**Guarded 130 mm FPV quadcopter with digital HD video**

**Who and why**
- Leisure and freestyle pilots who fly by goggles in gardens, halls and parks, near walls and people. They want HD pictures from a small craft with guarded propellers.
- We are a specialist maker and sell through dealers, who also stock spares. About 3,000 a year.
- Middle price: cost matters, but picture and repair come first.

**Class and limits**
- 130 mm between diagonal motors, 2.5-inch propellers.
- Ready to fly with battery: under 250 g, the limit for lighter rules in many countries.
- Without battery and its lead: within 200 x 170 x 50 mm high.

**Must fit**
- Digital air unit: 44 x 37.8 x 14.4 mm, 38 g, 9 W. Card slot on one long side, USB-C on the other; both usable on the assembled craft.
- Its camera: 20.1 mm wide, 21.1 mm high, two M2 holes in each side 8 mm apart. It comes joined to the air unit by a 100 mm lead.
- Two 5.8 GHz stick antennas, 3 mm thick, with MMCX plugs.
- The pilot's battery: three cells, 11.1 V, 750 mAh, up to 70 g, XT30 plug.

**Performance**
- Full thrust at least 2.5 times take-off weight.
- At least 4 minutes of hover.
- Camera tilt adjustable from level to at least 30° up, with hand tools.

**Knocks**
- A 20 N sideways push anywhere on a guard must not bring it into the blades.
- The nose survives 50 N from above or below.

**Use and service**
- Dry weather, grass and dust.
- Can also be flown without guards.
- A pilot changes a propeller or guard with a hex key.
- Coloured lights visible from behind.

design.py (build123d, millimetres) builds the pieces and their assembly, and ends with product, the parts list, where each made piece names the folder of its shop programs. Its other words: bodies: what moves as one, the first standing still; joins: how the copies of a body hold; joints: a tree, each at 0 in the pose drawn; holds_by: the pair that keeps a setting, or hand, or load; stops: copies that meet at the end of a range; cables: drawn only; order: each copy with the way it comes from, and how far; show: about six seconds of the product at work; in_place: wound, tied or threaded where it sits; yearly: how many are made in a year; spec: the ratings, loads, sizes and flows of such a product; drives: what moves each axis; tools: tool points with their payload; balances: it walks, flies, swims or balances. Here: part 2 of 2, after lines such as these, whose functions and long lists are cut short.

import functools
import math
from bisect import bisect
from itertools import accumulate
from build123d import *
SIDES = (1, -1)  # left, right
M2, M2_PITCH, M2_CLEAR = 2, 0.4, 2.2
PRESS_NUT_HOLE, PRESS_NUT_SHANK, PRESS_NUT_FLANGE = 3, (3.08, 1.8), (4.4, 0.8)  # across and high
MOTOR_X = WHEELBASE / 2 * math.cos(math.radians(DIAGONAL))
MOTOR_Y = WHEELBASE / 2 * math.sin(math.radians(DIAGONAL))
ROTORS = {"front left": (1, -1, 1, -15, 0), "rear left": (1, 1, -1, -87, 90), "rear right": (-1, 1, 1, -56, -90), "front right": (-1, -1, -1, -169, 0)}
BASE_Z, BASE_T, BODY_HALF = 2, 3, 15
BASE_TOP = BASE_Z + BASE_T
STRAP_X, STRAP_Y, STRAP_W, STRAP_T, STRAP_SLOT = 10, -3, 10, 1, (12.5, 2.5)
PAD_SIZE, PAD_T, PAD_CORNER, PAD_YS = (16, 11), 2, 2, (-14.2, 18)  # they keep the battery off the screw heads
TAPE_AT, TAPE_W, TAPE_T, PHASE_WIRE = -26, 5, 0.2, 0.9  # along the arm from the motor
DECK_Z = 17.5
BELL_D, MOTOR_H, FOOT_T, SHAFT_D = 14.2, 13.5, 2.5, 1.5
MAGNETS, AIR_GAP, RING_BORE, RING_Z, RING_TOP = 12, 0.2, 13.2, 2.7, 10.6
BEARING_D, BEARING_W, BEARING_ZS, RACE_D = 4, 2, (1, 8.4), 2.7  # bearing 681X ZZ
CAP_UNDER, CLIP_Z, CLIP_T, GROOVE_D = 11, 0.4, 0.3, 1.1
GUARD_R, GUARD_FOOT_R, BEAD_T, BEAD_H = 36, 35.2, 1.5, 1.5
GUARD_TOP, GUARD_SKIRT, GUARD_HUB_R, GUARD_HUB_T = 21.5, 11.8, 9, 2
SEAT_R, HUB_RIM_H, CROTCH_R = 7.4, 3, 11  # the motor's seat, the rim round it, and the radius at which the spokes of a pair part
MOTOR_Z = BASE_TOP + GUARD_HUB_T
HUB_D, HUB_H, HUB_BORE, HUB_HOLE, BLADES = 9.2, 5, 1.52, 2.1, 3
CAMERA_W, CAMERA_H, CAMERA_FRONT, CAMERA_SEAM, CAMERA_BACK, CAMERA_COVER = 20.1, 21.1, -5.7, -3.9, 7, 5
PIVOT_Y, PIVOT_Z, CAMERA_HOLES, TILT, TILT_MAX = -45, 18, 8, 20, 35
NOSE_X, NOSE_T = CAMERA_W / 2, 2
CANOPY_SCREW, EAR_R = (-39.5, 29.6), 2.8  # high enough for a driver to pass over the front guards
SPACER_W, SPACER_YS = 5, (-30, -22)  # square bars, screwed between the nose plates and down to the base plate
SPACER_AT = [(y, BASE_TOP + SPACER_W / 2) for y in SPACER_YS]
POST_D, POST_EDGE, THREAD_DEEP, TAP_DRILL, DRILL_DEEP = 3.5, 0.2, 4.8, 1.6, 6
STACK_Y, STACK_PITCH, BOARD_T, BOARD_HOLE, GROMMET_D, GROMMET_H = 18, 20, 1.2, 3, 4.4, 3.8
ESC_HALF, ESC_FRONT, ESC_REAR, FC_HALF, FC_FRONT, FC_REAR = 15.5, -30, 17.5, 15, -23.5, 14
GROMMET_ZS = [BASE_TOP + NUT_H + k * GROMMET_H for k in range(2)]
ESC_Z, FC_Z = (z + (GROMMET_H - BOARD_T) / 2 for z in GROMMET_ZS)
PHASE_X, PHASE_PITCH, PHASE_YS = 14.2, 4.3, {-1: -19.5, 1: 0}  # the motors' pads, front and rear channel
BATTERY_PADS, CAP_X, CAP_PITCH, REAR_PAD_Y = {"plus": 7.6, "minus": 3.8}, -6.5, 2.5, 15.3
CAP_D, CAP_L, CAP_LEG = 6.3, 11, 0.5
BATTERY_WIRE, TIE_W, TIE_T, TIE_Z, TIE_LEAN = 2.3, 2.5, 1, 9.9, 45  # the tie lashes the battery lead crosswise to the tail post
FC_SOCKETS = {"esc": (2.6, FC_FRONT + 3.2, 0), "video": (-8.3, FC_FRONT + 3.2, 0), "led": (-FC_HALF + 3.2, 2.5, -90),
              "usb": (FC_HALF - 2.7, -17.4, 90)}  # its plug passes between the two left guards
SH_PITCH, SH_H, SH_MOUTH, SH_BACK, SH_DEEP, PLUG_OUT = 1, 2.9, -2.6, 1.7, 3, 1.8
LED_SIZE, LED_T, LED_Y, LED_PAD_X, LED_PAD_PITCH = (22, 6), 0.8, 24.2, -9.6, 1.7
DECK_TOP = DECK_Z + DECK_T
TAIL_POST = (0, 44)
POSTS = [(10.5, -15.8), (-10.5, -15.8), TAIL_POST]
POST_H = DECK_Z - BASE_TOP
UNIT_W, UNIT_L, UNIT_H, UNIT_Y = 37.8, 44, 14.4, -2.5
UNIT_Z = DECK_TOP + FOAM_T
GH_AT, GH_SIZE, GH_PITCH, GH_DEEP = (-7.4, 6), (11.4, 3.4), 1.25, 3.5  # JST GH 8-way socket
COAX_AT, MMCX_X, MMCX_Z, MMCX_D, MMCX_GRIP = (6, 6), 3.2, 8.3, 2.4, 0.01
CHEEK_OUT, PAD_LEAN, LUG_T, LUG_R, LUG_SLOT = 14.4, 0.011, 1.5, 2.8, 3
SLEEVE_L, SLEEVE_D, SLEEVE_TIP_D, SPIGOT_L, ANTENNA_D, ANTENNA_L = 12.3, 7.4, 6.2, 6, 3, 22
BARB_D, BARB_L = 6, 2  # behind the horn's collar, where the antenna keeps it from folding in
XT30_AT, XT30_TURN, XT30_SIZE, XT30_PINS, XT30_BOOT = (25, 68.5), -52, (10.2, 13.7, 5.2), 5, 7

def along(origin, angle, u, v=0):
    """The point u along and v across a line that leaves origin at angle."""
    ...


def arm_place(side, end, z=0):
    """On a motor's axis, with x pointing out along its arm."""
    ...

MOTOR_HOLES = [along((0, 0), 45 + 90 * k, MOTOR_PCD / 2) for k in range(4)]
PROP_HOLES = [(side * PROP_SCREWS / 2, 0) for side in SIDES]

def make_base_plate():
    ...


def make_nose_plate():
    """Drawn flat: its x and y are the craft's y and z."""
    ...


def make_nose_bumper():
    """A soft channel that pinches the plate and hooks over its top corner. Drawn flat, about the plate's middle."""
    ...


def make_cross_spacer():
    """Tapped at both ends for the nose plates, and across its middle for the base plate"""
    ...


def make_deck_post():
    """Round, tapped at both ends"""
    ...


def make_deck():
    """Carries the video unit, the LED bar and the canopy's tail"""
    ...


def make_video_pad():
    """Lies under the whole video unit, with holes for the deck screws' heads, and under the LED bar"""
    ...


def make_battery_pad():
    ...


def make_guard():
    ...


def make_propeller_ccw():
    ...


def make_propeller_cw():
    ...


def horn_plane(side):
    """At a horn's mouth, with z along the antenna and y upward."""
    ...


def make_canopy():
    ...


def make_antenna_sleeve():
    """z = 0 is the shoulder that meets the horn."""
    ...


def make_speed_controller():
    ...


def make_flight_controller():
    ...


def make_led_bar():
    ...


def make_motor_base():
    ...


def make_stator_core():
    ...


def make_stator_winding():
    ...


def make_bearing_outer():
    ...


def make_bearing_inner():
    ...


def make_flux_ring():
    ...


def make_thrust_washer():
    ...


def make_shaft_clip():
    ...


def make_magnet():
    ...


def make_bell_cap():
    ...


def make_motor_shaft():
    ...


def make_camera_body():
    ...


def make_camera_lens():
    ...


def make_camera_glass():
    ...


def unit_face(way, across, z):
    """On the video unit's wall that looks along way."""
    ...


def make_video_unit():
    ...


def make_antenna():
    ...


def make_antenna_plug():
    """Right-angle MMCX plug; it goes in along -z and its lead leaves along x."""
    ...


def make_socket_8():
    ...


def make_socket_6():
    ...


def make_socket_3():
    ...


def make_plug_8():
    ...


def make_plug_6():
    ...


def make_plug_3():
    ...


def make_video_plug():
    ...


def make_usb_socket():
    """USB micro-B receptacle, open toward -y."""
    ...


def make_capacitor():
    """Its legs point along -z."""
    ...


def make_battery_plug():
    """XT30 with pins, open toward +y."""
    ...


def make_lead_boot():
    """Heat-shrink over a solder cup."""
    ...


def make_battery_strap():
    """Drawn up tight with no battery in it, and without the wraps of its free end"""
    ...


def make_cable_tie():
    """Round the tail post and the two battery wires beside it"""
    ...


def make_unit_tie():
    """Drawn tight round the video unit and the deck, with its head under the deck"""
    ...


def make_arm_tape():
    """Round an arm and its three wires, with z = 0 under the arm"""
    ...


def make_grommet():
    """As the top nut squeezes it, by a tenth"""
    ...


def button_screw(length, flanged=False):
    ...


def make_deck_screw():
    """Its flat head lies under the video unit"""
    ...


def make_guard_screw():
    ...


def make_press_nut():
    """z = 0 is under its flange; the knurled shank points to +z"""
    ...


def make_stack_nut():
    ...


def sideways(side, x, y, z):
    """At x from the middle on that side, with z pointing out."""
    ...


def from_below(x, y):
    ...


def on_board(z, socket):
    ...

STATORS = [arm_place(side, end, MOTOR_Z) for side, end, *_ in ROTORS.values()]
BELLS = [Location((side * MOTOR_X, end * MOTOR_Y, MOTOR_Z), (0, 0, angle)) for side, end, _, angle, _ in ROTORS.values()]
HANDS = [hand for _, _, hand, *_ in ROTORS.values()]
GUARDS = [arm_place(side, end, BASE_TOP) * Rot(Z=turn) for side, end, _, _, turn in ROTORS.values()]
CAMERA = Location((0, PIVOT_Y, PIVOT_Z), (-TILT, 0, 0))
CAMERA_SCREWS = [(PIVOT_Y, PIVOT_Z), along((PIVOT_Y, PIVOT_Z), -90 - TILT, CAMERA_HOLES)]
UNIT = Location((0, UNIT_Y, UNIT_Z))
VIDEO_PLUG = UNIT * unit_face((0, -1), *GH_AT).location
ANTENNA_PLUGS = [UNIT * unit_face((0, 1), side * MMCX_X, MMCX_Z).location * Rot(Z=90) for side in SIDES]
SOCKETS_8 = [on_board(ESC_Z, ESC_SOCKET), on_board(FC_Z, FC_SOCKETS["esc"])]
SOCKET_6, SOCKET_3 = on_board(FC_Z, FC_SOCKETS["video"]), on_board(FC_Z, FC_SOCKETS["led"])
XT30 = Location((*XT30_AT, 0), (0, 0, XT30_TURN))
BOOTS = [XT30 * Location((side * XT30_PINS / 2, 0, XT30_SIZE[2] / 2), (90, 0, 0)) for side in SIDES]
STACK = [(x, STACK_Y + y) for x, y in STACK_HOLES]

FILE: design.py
if __name__ == "__main__":
    nose_plate, bumper, spacer, post, guard, sleeve, pad = make_nose_plate(), make_nose_bumper(), make_cross_spacer(), make_deck_post(), make_guard(), make_antenna_sleeve(), make_battery_pad()
    ccw, cw = make_propeller_ccw(), make_propeller_cw()
    motor_base, core, winding, outer, inner = make_motor_base(), make_stator_core(), make_stator_winding(), make_bearing_outer(), make_bearing_inner()
    cap, flux_ring, magnet, shaft, washer, clip = make_bell_cap(), make_flux_ring(), make_magnet(), make_motor_shaft(), make_thrust_washer(), make_shaft_clip()
    screw_5, screw_7, screw_14, guard_screw = button_screw(5), button_screw(7), button_screw(14), make_guard_screw()
    flanged_5, flanged_7 = button_screw(5, True), button_screw(7, True)
    nut, press_nut, deck_screw, grommet, tape = make_stack_nut(), make_press_nut(), make_deck_screw(), make_grommet(), make_arm_tape()
    antenna, antenna_plug, socket, plug = make_antenna(), make_antenna_plug(), make_socket_8(), make_plug_8()
    assembly = Compound(children=[
        Location((0, 0, BASE_Z)) * make_base_plate(),  # Base plate-1
        *[Plane.YZ.offset(side * (NOSE_X + NOSE_T / 2) - NOSE_T / 2).location * nose_plate for side in SIDES],  # Nose plate
        *[Plane.YZ.offset(side * (NOSE_X + NOSE_T / 2)).location * bumper for side in SIDES],  # Nose bumper
        *[sideways(1, -NOSE_X, y, z) * spacer for y, z in SPACER_AT],  # Cross spacer
        *[Location((x, y, BASE_TOP)) * post for x, y in POSTS],  # Deck post
        Location((0, 0, DECK_Z)) * make_deck(),  # Deck-1
        Location((0, 0, 0)) * make_canopy(),  # Canopy-1
        *[horn_plane(side).location * sleeve for side in SIDES],  # Antenna sleeve
        *[place * guard for place in GUARDS],  # Guard
        *[place * Pos(Z=MOTOR_H) * ccw for place, hand in zip(BELLS, HANDS) if hand > 0],  # Propeller CCW
        *[place * Pos(Z=MOTOR_H) * cw for place, hand in zip(BELLS, HANDS) if hand < 0],  # Propeller CW
        Location((0, STACK_Y, ESC_Z)) * make_speed_controller(),  # Speed controller-1
        Location((0, STACK_Y, FC_Z)) * make_flight_controller(),  # Flight controller-1
        Location((0, LED_Y, UNIT_Z)) * make_led_bar(),  # LED bar-1
        Location((0, 0, DECK_TOP)) * make_video_pad(),  # Video pad-1
        *[Location((0, y, BASE_Z - PAD_T)) * pad for y in PAD_YS],  # Battery pad
        *[place * motor_base for place in STATORS],  # Motor base
        *[place * core for place in STATORS],  # Stator core
        *[place * winding for place in STATORS],  # Stator winding
        *[place * Pos(Z=z) * outer for place in STATORS for z in BEARING_ZS],  # Bearing outer ring
        *[place * Pos(Z=z) * inner for place in BELLS for z in BEARING_ZS],  # Bearing inner ring
        *[place * shaft for place in BELLS],  # Motor shaft
        *[place * cap for place in BELLS],  # Bell cap
        *[place * Pos(Z=RING_Z) * flux_ring for place in BELLS],  # Flux ring
        *[place * Rot(Z=360 / MAGNETS * k) * magnet for place in BELLS for k in range(MAGNETS)],  # Magnet
        *[place * Pos(Z=CLIP_Z + CLIP_T) * washer for place in BELLS],  # Thrust washer
        *[place * Pos(Z=CLIP_Z) * clip for place in BELLS],  # Shaft clip
        CAMERA * make_camera_body(),  # Camera body-1
        CAMERA * make_camera_lens(),  # Camera lens-1
        CAMERA * make_camera_glass(),  # Camera glass-1
        UNIT * make_video_unit(),  # Video unit-1
        *[horn_plane(side).location * antenna for side in SIDES],  # Antenna
        *[place * antenna_plug for place in ANTENNA_PLUGS],  # Antenna plug
        VIDEO_PLUG * make_video_plug(),  # Video plug-1
        *[place * socket for place in SOCKETS_8],  # Eight-way socket
        *[place * plug for place in SOCKETS_8],  # Eight-way plug
        SOCKET_6 * make_socket_6(),  # Six-way socket-1
        SOCKET_6 * make_plug_6(),  # Six-way plug-1
        SOCKET_3 * make_socket_3(),  # Three-way socket-1
        SOCKET_3 * make_plug_3(),  # Three-way plug-1
        on_board(FC_Z, FC_SOCKETS["usb"]) * make_usb_socket(),  # USB socket-1
        Location((CAP_X, STACK_Y + ESC_REAR + 0.5, ESC_Z + BOARD_T + CAP_LEG / 2), (-90, 0, 0)) * make_capacitor(),  # Capacitor-1
        XT30 * make_battery_plug(),  # Battery plug-1
        BOOTS[0] * make_lead_boot(),  # Red boot-1
        BOOTS[1] * make_lead_boot(),  # Black boot-1
        Location((0, STRAP_Y, BASE_Z + BASE_T / 2)) * make_battery_strap(),  # Battery strap-1
        Location((BATTERY_WIRE, TAIL_POST[1], TIE_Z), (TIE_LEAN, 0, 0)) * make_cable_tie(),  # Cable tie-1
        Location((0, UNIT_Y, (DECK_Z + UNIT_Z + UNIT_H) / 2), (0, 0, 90)) * make_unit_tie(),  # Unit tie-1
        *[arm_place(side, end, BASE_Z) * Pos(X=TAPE_AT) * tape for side, end, *_ in ROTORS.values()],  # Arm tape
        *[Location((x, y, z)) * grommet for z in GROMMET_ZS for x, y in STACK],  # Grommet
        *[from_below(x, y) * screw_14 for x, y in STACK],  # Stack screw
        *[Location((x, y, z)) * nut for z in (BASE_TOP, GROMMET_ZS[1] + GROMMET_H) for x, y in STACK],  # Stack nut
        *[arm_place(side, end) * from_below(x, y) * guard_screw for side, end, *_ in ROTORS.values() for x, y in MOTOR_HOLES],  # Guard screw
        *[place * Pos(x, y, MOTOR_H + HUB_H) * screw_7 for place in BELLS for x, y in PROP_HOLES],  # Propeller screw
        *[sideways(side, NOSE_X + NOSE_T, y, z) * flanged_5 for y, z in CAMERA_SCREWS for side in SIDES],  # Camera screw
        *[sideways(side, NOSE_X + NOSE_T, y, z) * screw_5 for y, z in SPACER_AT for side in SIDES],  # Spacer screw
        *[from_below(0, y) * screw_7 for y in SPACER_YS],  # Nose screw
        *[from_below(x, y) * screw_7 for x, y in POSTS],  # Post screw
        *[Location((x, y, DECK_TOP)) * deck_screw for x, y in POSTS[:2]],  # Deck screw
        Location((*TAIL_POST, DECK_TOP + LUG_T)) * flanged_7,  # Tail screw-1
        *[sideways(side, NOSE_X, *CANOPY_SCREW) * press_nut for side in SIDES],  # Press nut
        *[sideways(side, CHEEK_OUT, *CANOPY_SCREW) * screw_5 for side in SIDES],  # Canopy screw
    ])


def copies(name, first, last=None):
    """Name-1 to Name-first, or Name-first to Name-last."""
    return [f"{name}-{k}" for k in (range(first, last + 1) if last else range(1, first + 1))]


def made(name, material, finish, **more):
    return {name: {"folder": name.lower().replace(" ", "_"), "material": material, "finish": finish, **more}}


def bought(name, what, material, finish, grams, threads=()):
    return {name: {"bought": what, "material": material, "finish": finish, "grams": grams, **({"threads": list(threads)} if threads else {})}}


def thread(start, end, male=False):
    return {"male": male, "d": M2, "pitch": M2_PITCH, "from": list(start), "to": list(end)}


def screw(name, length, head="button head socket", lock="nylon patch"):
    """A nylon patch holds by friction, bears being undone, and doesn't crack polycarbonate as an adhesive does."""
    return bought(name, f"{head} screw M2x{length} with {lock}", "steel", "blackened steel", round(0.06 + 0.02 * length, 2), [thread((0, 0, 0), (0, 0, -length), True)])


MOTOR = "brushless outrunner motor 1106, 4500 KV, 11.1 to 14.8 V, 10 A, shaft 1.5"
HD_CAMERA = "digital HD FPV camera, 150 degrees, with 100 mm coaxial lead"
FLANGED = "flanged button head socket"
LAMINATE = ("phenolic laminate", "#1c1c1e plastic")

PIECES = {
    **made("Base plate", *LAMINATE), **made("Nose plate", *LAMINATE), **made("Deck", *LAMINATE),
    **made("Nose bumper", "TPU", "#2b2b2e plastic"), **made("Antenna sleeve", "TPU", "#1f1f21 plastic"),
    **made("Cross spacer", "aluminium 6061-T6", "black anodised", threads=[thread((0, 0, 0), (0, 0, THREAD_DEEP)), thread((0, 0, CAMERA_W), (0, 0, CAMERA_W - THREAD_DEEP)),
                                                                          thread((0, -SPACER_W / 2, CAMERA_W / 2), (0, SPACER_W / 2, CAMERA_W / 2))]),
    **made("Deck post", "aluminium 6061-T6", "black anodised", threads=[thread((0, 0, 0), (0, 0, THREAD_DEEP)), thread((0, 0, POST_H), (0, 0, POST_H - THREAD_DEEP))]),
    **made("Canopy", "PC", "#262224 smoked plastic"), **made("Guard", "PC", "frosted clear plastic"),
    **made("Propeller CCW", "PC", "#2f86e6 translucent plastic"), **made("Propeller CW", "PC", "#2f86e6 translucent plastic"),
    **made("Speed controller", "FR4", "black"), **made("Flight controller", "FR4", "black"), **made("LED bar", "FR4", "black"),
    **made("Video pad", "foam", "black foam"), **made("Battery pad", "rubber", "black rubber"),
    **bought("Motor base", MOTOR, "aluminium 7075", "#b3161f paint", 0.7, [thread((x, y, 0), (x, y, FOOT_T)) for x, y in MOTOR_HOLES]),
    **bought("Stator core", MOTOR, "electrical steel", "#3f7a4a paint", 1.8),
    **bought("Stator winding", MOTOR, "copper", "copper", 1),
    **bought("Bearing outer ring", MOTOR, "bearing steel", "steel", 0.08),
    **bought("Bearing inner ring", MOTOR, "bearing steel", "steel", 0.05),
    **bought("Motor shaft", MOTOR, "stainless steel", "steel", 0.24),
    **bought("Bell cap", MOTOR, "aluminium 7075", "black anodised", 0.6, [thread((x, y, MOTOR_H), (x, y, CAP_UNDER)) for x, y in PROP_HOLES]),
    **bought("Flux ring", MOTOR, "mild steel", "black paint", 1.3),
    **bought("Magnet", MOTOR, "neodymium", "nickel", 0.1),
    **bought("Thrust washer", MOTOR, "brass", "brass", 0.01),
    **bought("Shaft clip", MOTOR, "spring steel", "steel", 0.01),
    **bought("Camera body", HD_CAMERA, "aluminium", "#c4c5c7 paint", 5.8, [thread((side * NOSE_X, 0, z), (side * (NOSE_X - 3.6), 0, z)) for side in SIDES for z in (0, -CAMERA_HOLES)]),
    **bought("Camera lens", HD_CAMERA, "aluminium", "black anodised", 2.2),
    **bought("Camera glass", HD_CAMERA, "glass", "#14181c paint", 0.2),
    **bought("Video unit", "digital HD FPV air unit, 5.8 GHz, 7.4 to 17.6 V, 9 W", "aluminium", "#c4c5c7 paint", 37.6),
    **bought("Antenna", "stick dipole antenna 5.8 GHz, 50 ohm", "copper in plastic", "black plastic", 0.7),
    **bought("Antenna plug", "MMCX right-angle plug, 50 ohm", "brass", "gold", 0.4),
    **bought("Video plug", "JST GH plug housing, 8-way", "PBT", "white plastic", 0.15),
    **bought("Eight-way socket", "JST SH socket SM08B-SRSS-TB, 1 A", "PA", "white plastic", 0.15),
    **bought("Eight-way plug", "JST SH plug SHR-08V-S-B, 1 A", "PBT", "white plastic", 0.1),
    **bought("Six-way socket", "JST SH socket SM06B-SRSS-TB, 1 A", "PA", "white plastic", 0.12),
    **bought("Six-way plug", "JST SH plug SHR-06V-S-B, 1 A", "PBT", "white plastic", 0.08),
    **bought("Three-way socket", "JST SH socket SM03B-SRSS-TB, 1 A", "PA", "white plastic", 0.08),
    **bought("Three-way plug", "JST SH plug SHR-03V-S-B, 1 A", "PBT", "white plastic", 0.05),
    **bought("USB socket", "USB micro-B socket", "stainless steel", "steel", 0.25),
    **bought("Capacitor", "low-ESR electrolytic capacitor 220 uF 25 V, 6.3 x 11", "aluminium", "black plastic", 0.6),
    **bought("Battery plug", "XT30 battery plug with heat-shrink boots, 30 A", "PA and brass", "#f2b814 plastic", 0.9),
    **bought("Red boot", "XT30 battery plug with heat-shrink boots, 30 A", "polyolefin", "#d81e28 plastic", 0.1),
    **bought("Black boot", "XT30 battery plug with heat-shrink boots, 30 A", "polyolefin", "black plastic", 0.1),
    **bought("Battery strap", "hook-and-loop battery strap 10 x 180", "fabric", "black fabric", 1.2),
    **bought("Cable tie", "nylon lead tie, 2.5 wide, tail cut off", "nylon", "black plastic", 0.1),
    **bought("Unit tie", "heat-stabilised nylon tie 2.5 x 160, 80 N, tail cut off", "nylon", "black plastic", 0.35),
    **bought("Grommet", "anti-vibration grommet M2 for a 3 mm hole", "silicone", "#c8402c rubber", 0.04),
    **bought("Arm tape", "adhesive cloth tape, 5 wide", "fabric", "black fabric", 0.03),
    **bought("Guard screw", "socket cap screw M2x7, class 12.9, with nylon patch", "steel", "blackened steel", 0.28, [thread((0, 0, 0), (0, 0, -7), True)]),
    "Stack nut": {"bought": "ISO4032 M2"},
    **bought("Press nut", "knurled press nut M2 for a 3 mm hole", "steel", "blackened steel", 0.13, [thread((0, 0, PRESS_NUT_SHANK[1]), (0, 0, -PRESS_NUT_FLANGE[1]))]),
    **screw("Stack screw", 14), **screw("Propeller screw", 7), **screw("Post screw", 7), **screw("Nose screw", 7), **screw("Tail screw", 7, FLANGED),
    **screw("Camera screw", 5, FLANGED), **screw("Spacer screw", 5), **screw("Canopy screw", 5),
    **screw("Deck screw", 5, "wafer head cross recess", "thread lock patch"),  # they stay in: for service the deck comes off with its posts
}


def rotor_parts(k):
    """What turns in motor k."""
    return [*(f"{name}-{k}" for name in ("Motor shaft", "Bell cap", "Flux ring", "Thrust washer", "Shaft clip")), *copies("Bearing inner ring", 2 * k - 1, 2 * k),
            *copies("Magnet", MAGNETS * (k - 1) + 1, MAGNETS * k)]


def motor_parts(k):
    return [f"Motor base-{k}", f"Stator core-{k}", f"Stator winding-{k}", *copies("Bearing outer ring", 2 * k - 1, 2 * k), *rotor_parts(k)]


PROPELLERS = [f"Propeller {'CCW' if hand > 0 else 'CW'}-{HANDS[:k + 1].count(hand)}" for k, hand in enumerate(HANDS)]
FC_FITTINGS = ["Eight-way socket-2", "Six-way socket-1", "Three-way socket-1", "USB socket-1"]
CAMERA_PARTS = ["Camera body-1", "Camera lens-1", "Camera glass-1"]


def nose_side(k, side):
    """A nose plate gets its press nut and its bumper."""
    return {"group": f"nose side {k}", "steps": [{"put": [f"Nose plate-{k}"]}, {"put": [f"Press nut-{k}"], "from": [-side, 0, 0], "travel": 5},
                                                 {"put": [f"Nose bumper-{k}"], "from": [0, -1, 0], "travel": 25}]}


def cable(d, colour, *stops, first="frame"):
    """Through stops of (point, direction). The jackets are silicone, and FEP on the coaxial leads"""
    return {"d": d, "finish": f"{colour} plastic", "through": [[first if k == 0 else "frame", [round(v, 2) for v in point], [round(v, 3) for v in Vector(way).normalized()]] for k, (point, way) in enumerate(stops)]}


def at(place, point, way):
    """A stop given in a piece's own coordinates."""
    start = (place * Pos(*point)).position
    return start, (place * Pos(Vector(point) + way)).position - start


def motor_wire(side, end, k):
    """Phase k (-1, 0, 1), from under the winding over the rim of the guard's hub, along the arm and under its tape to its pad."""
    arm, pitch = arm_place(side, end), PHASE_WIRE + 0.05
    across, lying, on_pad = k * pitch * side, BASE_TOP + PHASE_WIRE / 2 + 0.02, ESC_Z + BOARD_T + PHASE_WIRE / 2
    pad = (side * PHASE_X, STACK_Y + PHASE_YS[end] + end * k * PHASE_PITCH, on_pad)
    aside, on_rim = side * (end > 0), BASE_TOP + HUB_RIM_H + PHASE_WIRE / 2 + 0.02  # on a rear arm they pass a spoke of the guard
    stops = [at(arm, (-4.5, across + 0.7 * aside, MOTOR_Z + 2.2), (-1, 0.3 * aside, -0.5)), at(arm, (-GUARD_HUB_R, across + 1.8 * aside, on_rim), (-1, 0.05 * aside, 0)),
             at(arm, (-18, across + 0.4 * aside, lying), (-1, -0.15 * aside, 0))]
    if end > 0:
        return cable(PHASE_WIRE, "black", *stops, at(arm, (TAPE_AT - TAPE_W / 2, across, lying), (-1, 0, 0)), (pad, (-side, -0.7, -0.15)))
    lane = side * (14.6 + k * pitch)
    return cable(PHASE_WIRE, "black", *stops, at(arm, (-30, across, lying), (-1, 0, 0)), ((lane, -19, lying), (0, 1, 0)),
                 ((lane, -11, on_pad + 0.3 + 0.7 * (1 - k)), (0, 1, 0.2)), (pad, (0, 1, -0.2)))


def plug_pin(place, ways, k, way):
    """Where wire k meets an SH plug; way 1 leaves it, -1 enters it."""
    return at(place, ((k - (ways - 1) / 2) * SH_PITCH, SH_MOUTH - PLUG_OUT, SH_H / 2), (0, -way, 0))


def stack_wire(k, colour):
    start, end = plug_pin(SOCKETS_8[1], 8, k, 1), plug_pin(SOCKETS_8[0], 8, k, -1)
    x, y, z = end[0].X, end[0].Y, end[0].Z + GROMMET_H / 2
    loop = [((x, *along((y - 2, z), angle, GROMMET_H / 2)), (0, *along((0, 0), angle + 90, 1))) for angle in range(90, 271, 45)]
    return cable(0.6, colour, start, *loop, end)


def video_wire(k, colour):
    start, end = plug_pin(SOCKET_6, 6, k, 1), at(VIDEO_PLUG, ((k - 3.5) * GH_PITCH, 0, PLUG_OUT), (0, 0, -1))
    lane = -4.8 + (k - 2.5) * 0.8
    return cable(0.6, colour, start, ((lane, -14.5, start[0].Z), (0.1, -1, 0)), ((lane, -24, start[0].Z + 0.3), (0, -1, 0.1)), (((lane + end[0].X) / 2, -30.5, 21), (-0.1, -0.1, 1)), end)


def led_wire(k, colour):
    start, pad = plug_pin(SOCKET_3, 3, k, 1), (LED_PAD_X, LED_Y + (1 - k) * LED_PAD_PITCH, UNIT_Z + LED_T + 0.3)
    return cable(0.6, colour, start, ((start[0].X - 3, (start[0].Y + pad[1]) / 2, 17.4), (0, 0.45, 1)), ((start[0].X, pad[1], pad[2] + 0.1), (1, 0, 0)), (pad, (1, 0, 0)))


def battery_wire(pole, boot, k, colour):
    """k counts the wires from the tail post outward."""
    lane, y = (POST_D + BATTERY_WIRE) / 2 + k * BATTERY_WIRE, TAIL_POST[1]
    return cable(BATTERY_WIRE, colour, ((BATTERY_PADS[pole], STACK_Y + REAR_PAD_Y, ESC_Z + BOARD_T + BATTERY_WIRE / 2), (lane - BATTERY_PADS[pole], 8, 0)),
                 ((lane, y - 1.5, TIE_Z), (0, 1, 0)), ((lane, y + 1.5, TIE_Z), (0, 1, 0)), ((lane + 5, 58.5 - 2 * k, 5.9), (0.75 + 0.2 * k, 1, -0.45)), at(boot, (0, 0, XT30_BOOT), (0, 0, -1)))


def antenna_lead(side, plug):
    """Looped in the tail, so that it is plugged in with the canopy lifted."""
    loop = [((10.6, 20.9, 26.9), (-0.35, -0.1, -1)), ((8.4, 24.8, 23), (-0.35, 1, -0.12)), ((6, 31.5, 23.4), (-0.35, 1, 0.2)), ((4, 35.6, 28), (-0.15, 0, 1)),
            ((MMCX_X, 31, 33.6), (0, -1, 0.3)), ((MMCX_X, 25, 34.5), (0, -1, 0))]
    return cable(0.8, "black", at(horn_plane(side).location, (0, 0, -SPIGOT_L - BARB_L), (0, 0, -1)),
                 *(((side * x, y, z), (side * u, v, w)) for (x, y, z), (u, v, w) in loop), at(plug, (3, 0, 2.1), (-1, 0, 0)))


def camera_lead():
    """Its spare length lies in a loop on the video unit, under the canopy's spine, and pays out as the camera tilts."""
    r, z = 4.8, UNIT_Z + UNIT_H + TIE_T + 0.8
    turn = [((*along((0, -8), angle, r), z), (*along((0, 0), angle - 90, 1), 0)) for angle in range(180, -1, -45)]
    fall = (z - UNIT_Z - COAX_AT[1]) / 2
    drop = [((r + (COAX_AT[0] - r) * k / 4, *along((-27, z - fall), 90 + 45 * k, fall)), (0.08 * (0 < k < 4), *along((0, 0), 180 + 45 * k, 1))) for k in range(5)]
    return cable(1.4, "black", at(CAMERA, (-3, CAMERA_BACK + CAMERA_COVER - 1.5, 0.4), (0, 0.1, 1)), ((-3.6, -33.4, 27), (-0.05, 0.05, 1)), ((-r, -25, z), (0, 1, 0)), *turn, *drop,
                 at(UNIT * unit_face((0, -1), *COAX_AT).location, (0, 0, 1), (0, 0, -1)), first="camera")


product = {
    "name": "130 mm guarded FPV quadcopter",
    "yearly": 3000,
    "pieces": PIECES,
    "balances": True,
    "bodies": {"frame": ["Base plate-1"], "camera": CAMERA_PARTS + copies("Camera screw", 4),
               **{f"{name} rotor": [*rotor_parts(k), PROPELLERS[k - 1], *copies("Propeller screw", 2 * k - 1, 2 * k)] for k, name in enumerate(ROTORS, 1)}},
    "joints": [*({"name": f"{name} rotor", "type": "hinge", "on": "frame", "moves": f"{name} rotor", "at": [side * MOTOR_X, end * MOTOR_Y, MOTOR_Z], "axis": [0, 0, hand]}
                 for name, (side, end, hand, *_) in ROTORS.items()),
               {"name": "camera tilt", "type": "hinge", "on": "frame", "moves": "camera", "at": [0, PIVOT_Y, PIVOT_Z], "axis": [-1, 0, 0], "range": [-TILT, TILT_MAX - TILT],
                "holds_by": ["Camera screw-3", "Nose plate-1"]}],  # the lock screws are slackened with an angled key under the guards; the pivot screws stay snug, and are reached with the nose lifted off
    "stops": [{"joint": "camera tilt", "at": angle, "between": ["Camera screw-3", "Nose plate-1"]} for angle in (-TILT, TILT_MAX - TILT)],
    # 2.1 mN m an ampere: 4.8 A steady, and 7 A in bursts, where the speed controller limits it. At 31,000 rpm a propeller takes 14 mN m and gives about 1.7 N, nearly three times the flying weight in all; it hovers at 18,000 rpm.
    "drives": [{"joint": f"{name} rotor", "by": [f"Stator core-{k}", f"Flux ring-{k}"], "rated": 0.01, "peak": 0.0147, "speed": 186000} for k, name in enumerate(ROTORS, 1)],
    "tools": [{"on": "Base plate-1", "at": [0, STRAP_Y, BASE_Z - PAD_T], "payload_kg": 0.07}],  # the battery, three cells of 750 mAh
    "joins": [
        *([f"Nose bumper-{k}", f"Nose plate-{k}", "snap"] for k in (1, 2)), *([f"Press nut-{k}", f"Nose plate-{k}", "press"] for k in (1, 2)),
        *([f"Battery pad-{k}", "Base plate-1", "glue"] for k in (1, 2)), *([f"Arm tape-{k}", "Base plate-1", "glue"] for k in range(1, 5)),
        *([part, "Video pad-1", "glue"] for part in ("Deck-1", "Video unit-1", "LED bar-1")),
        *([f"Antenna sleeve-{k}", "Canopy-1", "snap"] for k in (1, 2)), *([f"Antenna-{k}", f"Antenna sleeve-{k}", "press"] for k in (1, 2)),
        *([plug, "Video unit-1", "press"] for plug in ("Antenna plug-1", "Antenna plug-2", "Video plug-1")),  # these click in, by a snap ring and a latch that aren't drawn
        *([f"{ways}-way plug-{k}", f"{ways}-way socket-{k}", "press"] for ways, k in (("Eight", 1), ("Eight", 2), ("Six", 1), ("Three", 1))),  # held by friction pips
        *([part, "Speed controller-1", "solder"] for part in ("Eight-way socket-1", "Capacitor-1")),
        *([part, "Flight controller-1", "solder"] for part in FC_FITTINGS),
        ["Battery strap-1", "Base plate-1", "tie"],  # it is threaded through two slots and closes by its hooks
        ["Cable tie-1", "Deck post-3", "tie"], ["Unit tie-1", "Video unit-1", "tie"], ["Unit tie-1", "Deck-1", "tie"],
    ],
    # Battery rail: 11.1 V (12.6 V full) through the XT30 and 18 AWG leads to the speed controller, 8 A in hover and at most 29.2 A, for seconds, by the motors' current limit.
    #   The battery is the pilot's. It has no fuse, as usual in such craft; the flight controller measures it and warns when it is low.
    #   Each motor: one channel of the speed controller, three 28 AWG wires, held to 7 A by its firmware; back-EMF sensing and electric braking, so no encoder or brake lead.
    #   Flight controller: eight-way harness with two wires each for battery and ground, 1.2 A, and the four throttle signals.
    #   Video unit: six-way harness, pin for pin battery, ground, transmit, receive, ground and radio commands, 0.9 A; camera and antennas by coaxial leads.
    # 5 V rail: step-down converter on the flight controller, 0.6 A; feeds the LED bar by three wires, 0.35 A at most, and through a diode the 3.3 V regulator.
    # 3.3 V rails, 0.1 A each: a linear regulator for the flight controller's processor and inertial sensor, and a step-down converter for the speed controller's four processors.
    # USB: feeds only the flight controller's 3.3 V regulator, through a diode of its own; the 5 V and battery rails stay dead. A TVS array at the socket guards its data lines and supply.
    # Stop: the radio disarms the motors through the video unit and the flight controller; pulling the XT30 isolates everything.
    "cables": [
        *(motor_wire(side, end, k) for side, end, *_ in ROTORS.values() for k in (-1, 0, 1)),
        battery_wire("plus", BOOTS[0], 1, "red"), battery_wire("minus", BOOTS[1], 0, "black"),
        *(stack_wire(k, colour) for k, colour in enumerate(("red", "red", "black", "black", "white", "yellow", "green", "blue"))),
        *(video_wire(k, colour) for k, colour in enumerate(("red", "black", "blue", "white", "brown", "yellow"))),
        *(led_wire(k, colour) for k, colour in enumerate(("red", "black", "white"))),
        *(antenna_lead(side, plug) for side, plug in zip(SIDES, ANTENNA_PLUGS)),
        camera_lead(),
    ],
    # Screws that bear on polycarbonate are tightened only lightly, and their patches keep them there: 0.07 N m in the guards, 0.05 in propellers and canopy.
    # The camera's two pivot screws take 0.05 too, so that a finger tilts it once its lock screws are slack; all others 0.2.
    # A guard screw goes 2 into the motor and ends 1.1 short of the winding. To fly without guards, the M2x5 screws that come with the motors take their place.
    "order": [
        {"put": ["Base plate-1"]},
        {"put": copies("Battery pad", 2), "from": [0, 0, -1], "travel": 10},
        {"put": ["Battery strap-1"], "in_place": "threaded"},
        {"put": copies("Stack screw", 4), "from": [0, 0, -1], "travel": 18},
        {"put": copies("Stack nut", 4), "from": [0, 0, 1], "travel": 14},
        {"put": ["Deck post-3"], "from": [0, 0, 1], "travel": 20},
        {"put": ["Post screw-3"], "from": [0, 0, -1], "travel": 10},
        {"put": copies("Guard", 4), "from": [0, 0, 1], "travel": 45},
        *({"put": motor_parts(k), "from": [0, 0, 1], "travel": 25} for k in range(1, 5)),
        {"put": copies("Guard screw", 16), "from": [0, 0, -1], "travel": 10},
        {"group": "speed controller", "steps": [{"put": ["Speed controller-1"]}, {"put": ["Eight-way socket-1", "Capacitor-1"], "from": [0, 0, 1], "travel": 8},
                                                {"put": ["Eight-way plug-1"], "from": [0, -1, 0], "travel": 6}, {"put": copies("Grommet", 4), "from": [0, 0, 1], "travel": 6}]},
        {"put": ["@speed controller"], "from": [0, 0, 1], "travel": 20},
        {"put": ["Battery plug-1", "Red boot-1", "Black boot-1"], "from": [0, 1, 0], "travel": 20},
        {"put": ["Cable tie-1"], "in_place": "tied"},
        {"put": copies("Arm tape", 4), "in_place": "wound"},
        {"group": "flight controller", "steps": [{"put": ["Flight controller-1"]}, {"put": FC_FITTINGS, "from": [0, 0, 1], "travel": 6},
                                                 {"put": copies("Grommet", 5, 8), "from": [0, 0, 1], "travel": 6}]},
        {"put": ["@flight controller"], "from": [0, 0, 1], "travel": 15},
        {"put": copies("Stack nut", 5, 8), "from": [0, 0, 1], "travel": 6},
        {"put": ["Eight-way plug-2", "Six-way plug-1"], "from": [0, -1, 0], "travel": 4},
        # Camera and video unit come joined by their lead. Nose and deck are built round them side by side, and are lowered onto the frame together.
        nose_side(1, 1), nose_side(2, -1),
        {"group": "nose", "steps": [{"put": ["@nose side 1"]}, {"put": copies("Cross spacer", 2), "from": [-1, 0, 0], "travel": 10},
                                    {"put": ["Spacer screw-1", "Spacer screw-3"], "from": [1, 0, 0], "travel": 8},
                                    {"put": CAMERA_PARTS, "from": [-1, 0, 0], "travel": 10},
                                    {"put": ["Camera screw-1", "Camera screw-3"], "from": [1, 0, 0], "travel": 8},
                                    {"put": ["@nose side 2"], "from": [-1, 0, 0], "travel": 10},
                                    {"put": ["Spacer screw-2", "Spacer screw-4", "Camera screw-2", "Camera screw-4"], "from": [-1, 0, 0], "travel": 8}]},
        {"group": "deck", "steps": [{"put": ["Deck-1"]}, {"put": copies("Deck post", 2), "from": [0, 0, -1], "travel": 10},
                                    {"put": copies("Deck screw", 2), "from": [0, 0, 1], "travel": 8}, {"put": ["Video pad-1"], "from": [0, 0, 1], "travel": 10},
                                    {"put": ["Video unit-1", "LED bar-1"], "from": [0, 0, 1], "travel": 20}, {"put": ["Unit tie-1"], "in_place": "tied"}]},
        {"put": ["@nose", "@deck"], "from": [0, 0, 1], "travel": 30},
        {"put": copies("Nose screw", 2) + copies("Post screw", 2), "from": [0, 0, -1], "travel": 10},
        {"put": ["Three-way plug-1"], "from": [-1, 0, 0], "travel": 5},
        {"put": ["Video plug-1"], "from": [0, -1, 0], "travel": 6},
        {"group": "canopy", "steps": [{"put": ["Canopy-1"]}, *(step for k, side in enumerate(SIDES, 1) for step in (
            {"put": [f"Antenna sleeve-{k}"], "from": list(horn_plane(side).z_dir), "travel": 12},
            {"put": [f"Antenna-{k}"], "from": list(-horn_plane(side).z_dir), "travel": ANTENNA_L + SPIGOT_L + BARB_L + 1}))]},  # tip first from inside, since the lead and its plug hang on it
        {"put": copies("Antenna plug", 2), "from": [0, 1, 0], "travel": 6},
        {"put": ["@canopy"], "from": [0, 0, 1], "travel": 25},

        *({"put": [f"Canopy screw-{k}"], "from": [side, 0, 0], "travel": 9} for k, side in enumerate(SIDES, 1)),
        {"put": ["Tail screw-1"], "from": [0, 0, 1], "travel": 25},
        {"put": PROPELLERS, "from": [0, 0, 1], "travel": 15},
        {"put": copies("Propeller screw", 8), "from": [0, 0, 1], "travel": 10},
    ],
    "show": [{"light": True, "seconds": 0.5}, {"move": {"camera tilt": -TILT}, "seconds": 0.8}, {"move": {"camera tilt": TILT_MAX - TILT}, "seconds": 1},
             {"move": {f"{name} rotor": 360 for name in ROTORS}, "seconds": 1.2},
             {"move": {f"{name} rotor": 3600 for name in ROTORS}, "seconds": 3, "steady": True}],
    # The watts are those of hovering. Nearly half leave by the propellers, whose wash cools the motors and the stack.
    # Loads: full thrust, a push on a guard, and a knock on the nose from below and from above.
    # A guard stays off its blades to about 20 N at a pair of spokes and 10 N between pairs: leaning on a wall, or drifting into it at 0.3 to 0.5 m/s. In a crash it flexes into them.
    "spec": {"grams": 151, "size": [174, None, 44], "volts": 11.1, "watts": 90,
             "loads": [*({"on": name, "newtons": 1.8, "way": [0, 0, 1]} for name in PROPELLERS),
                       {"on": "Guard-1", "newtons": 20, "way": [-1, 0, 0], "at": [MOTOR_X + GUARD_R - 0.7, -MOTOR_Y, BASE_TOP + GUARD_TOP - 5]},
                       *({"on": "Nose plate-1", "newtons": 50, "way": [0, 0, way], "at": [NOSE_X + NOSE_T / 2, -58, 15]} for way in SIDES)]},
}
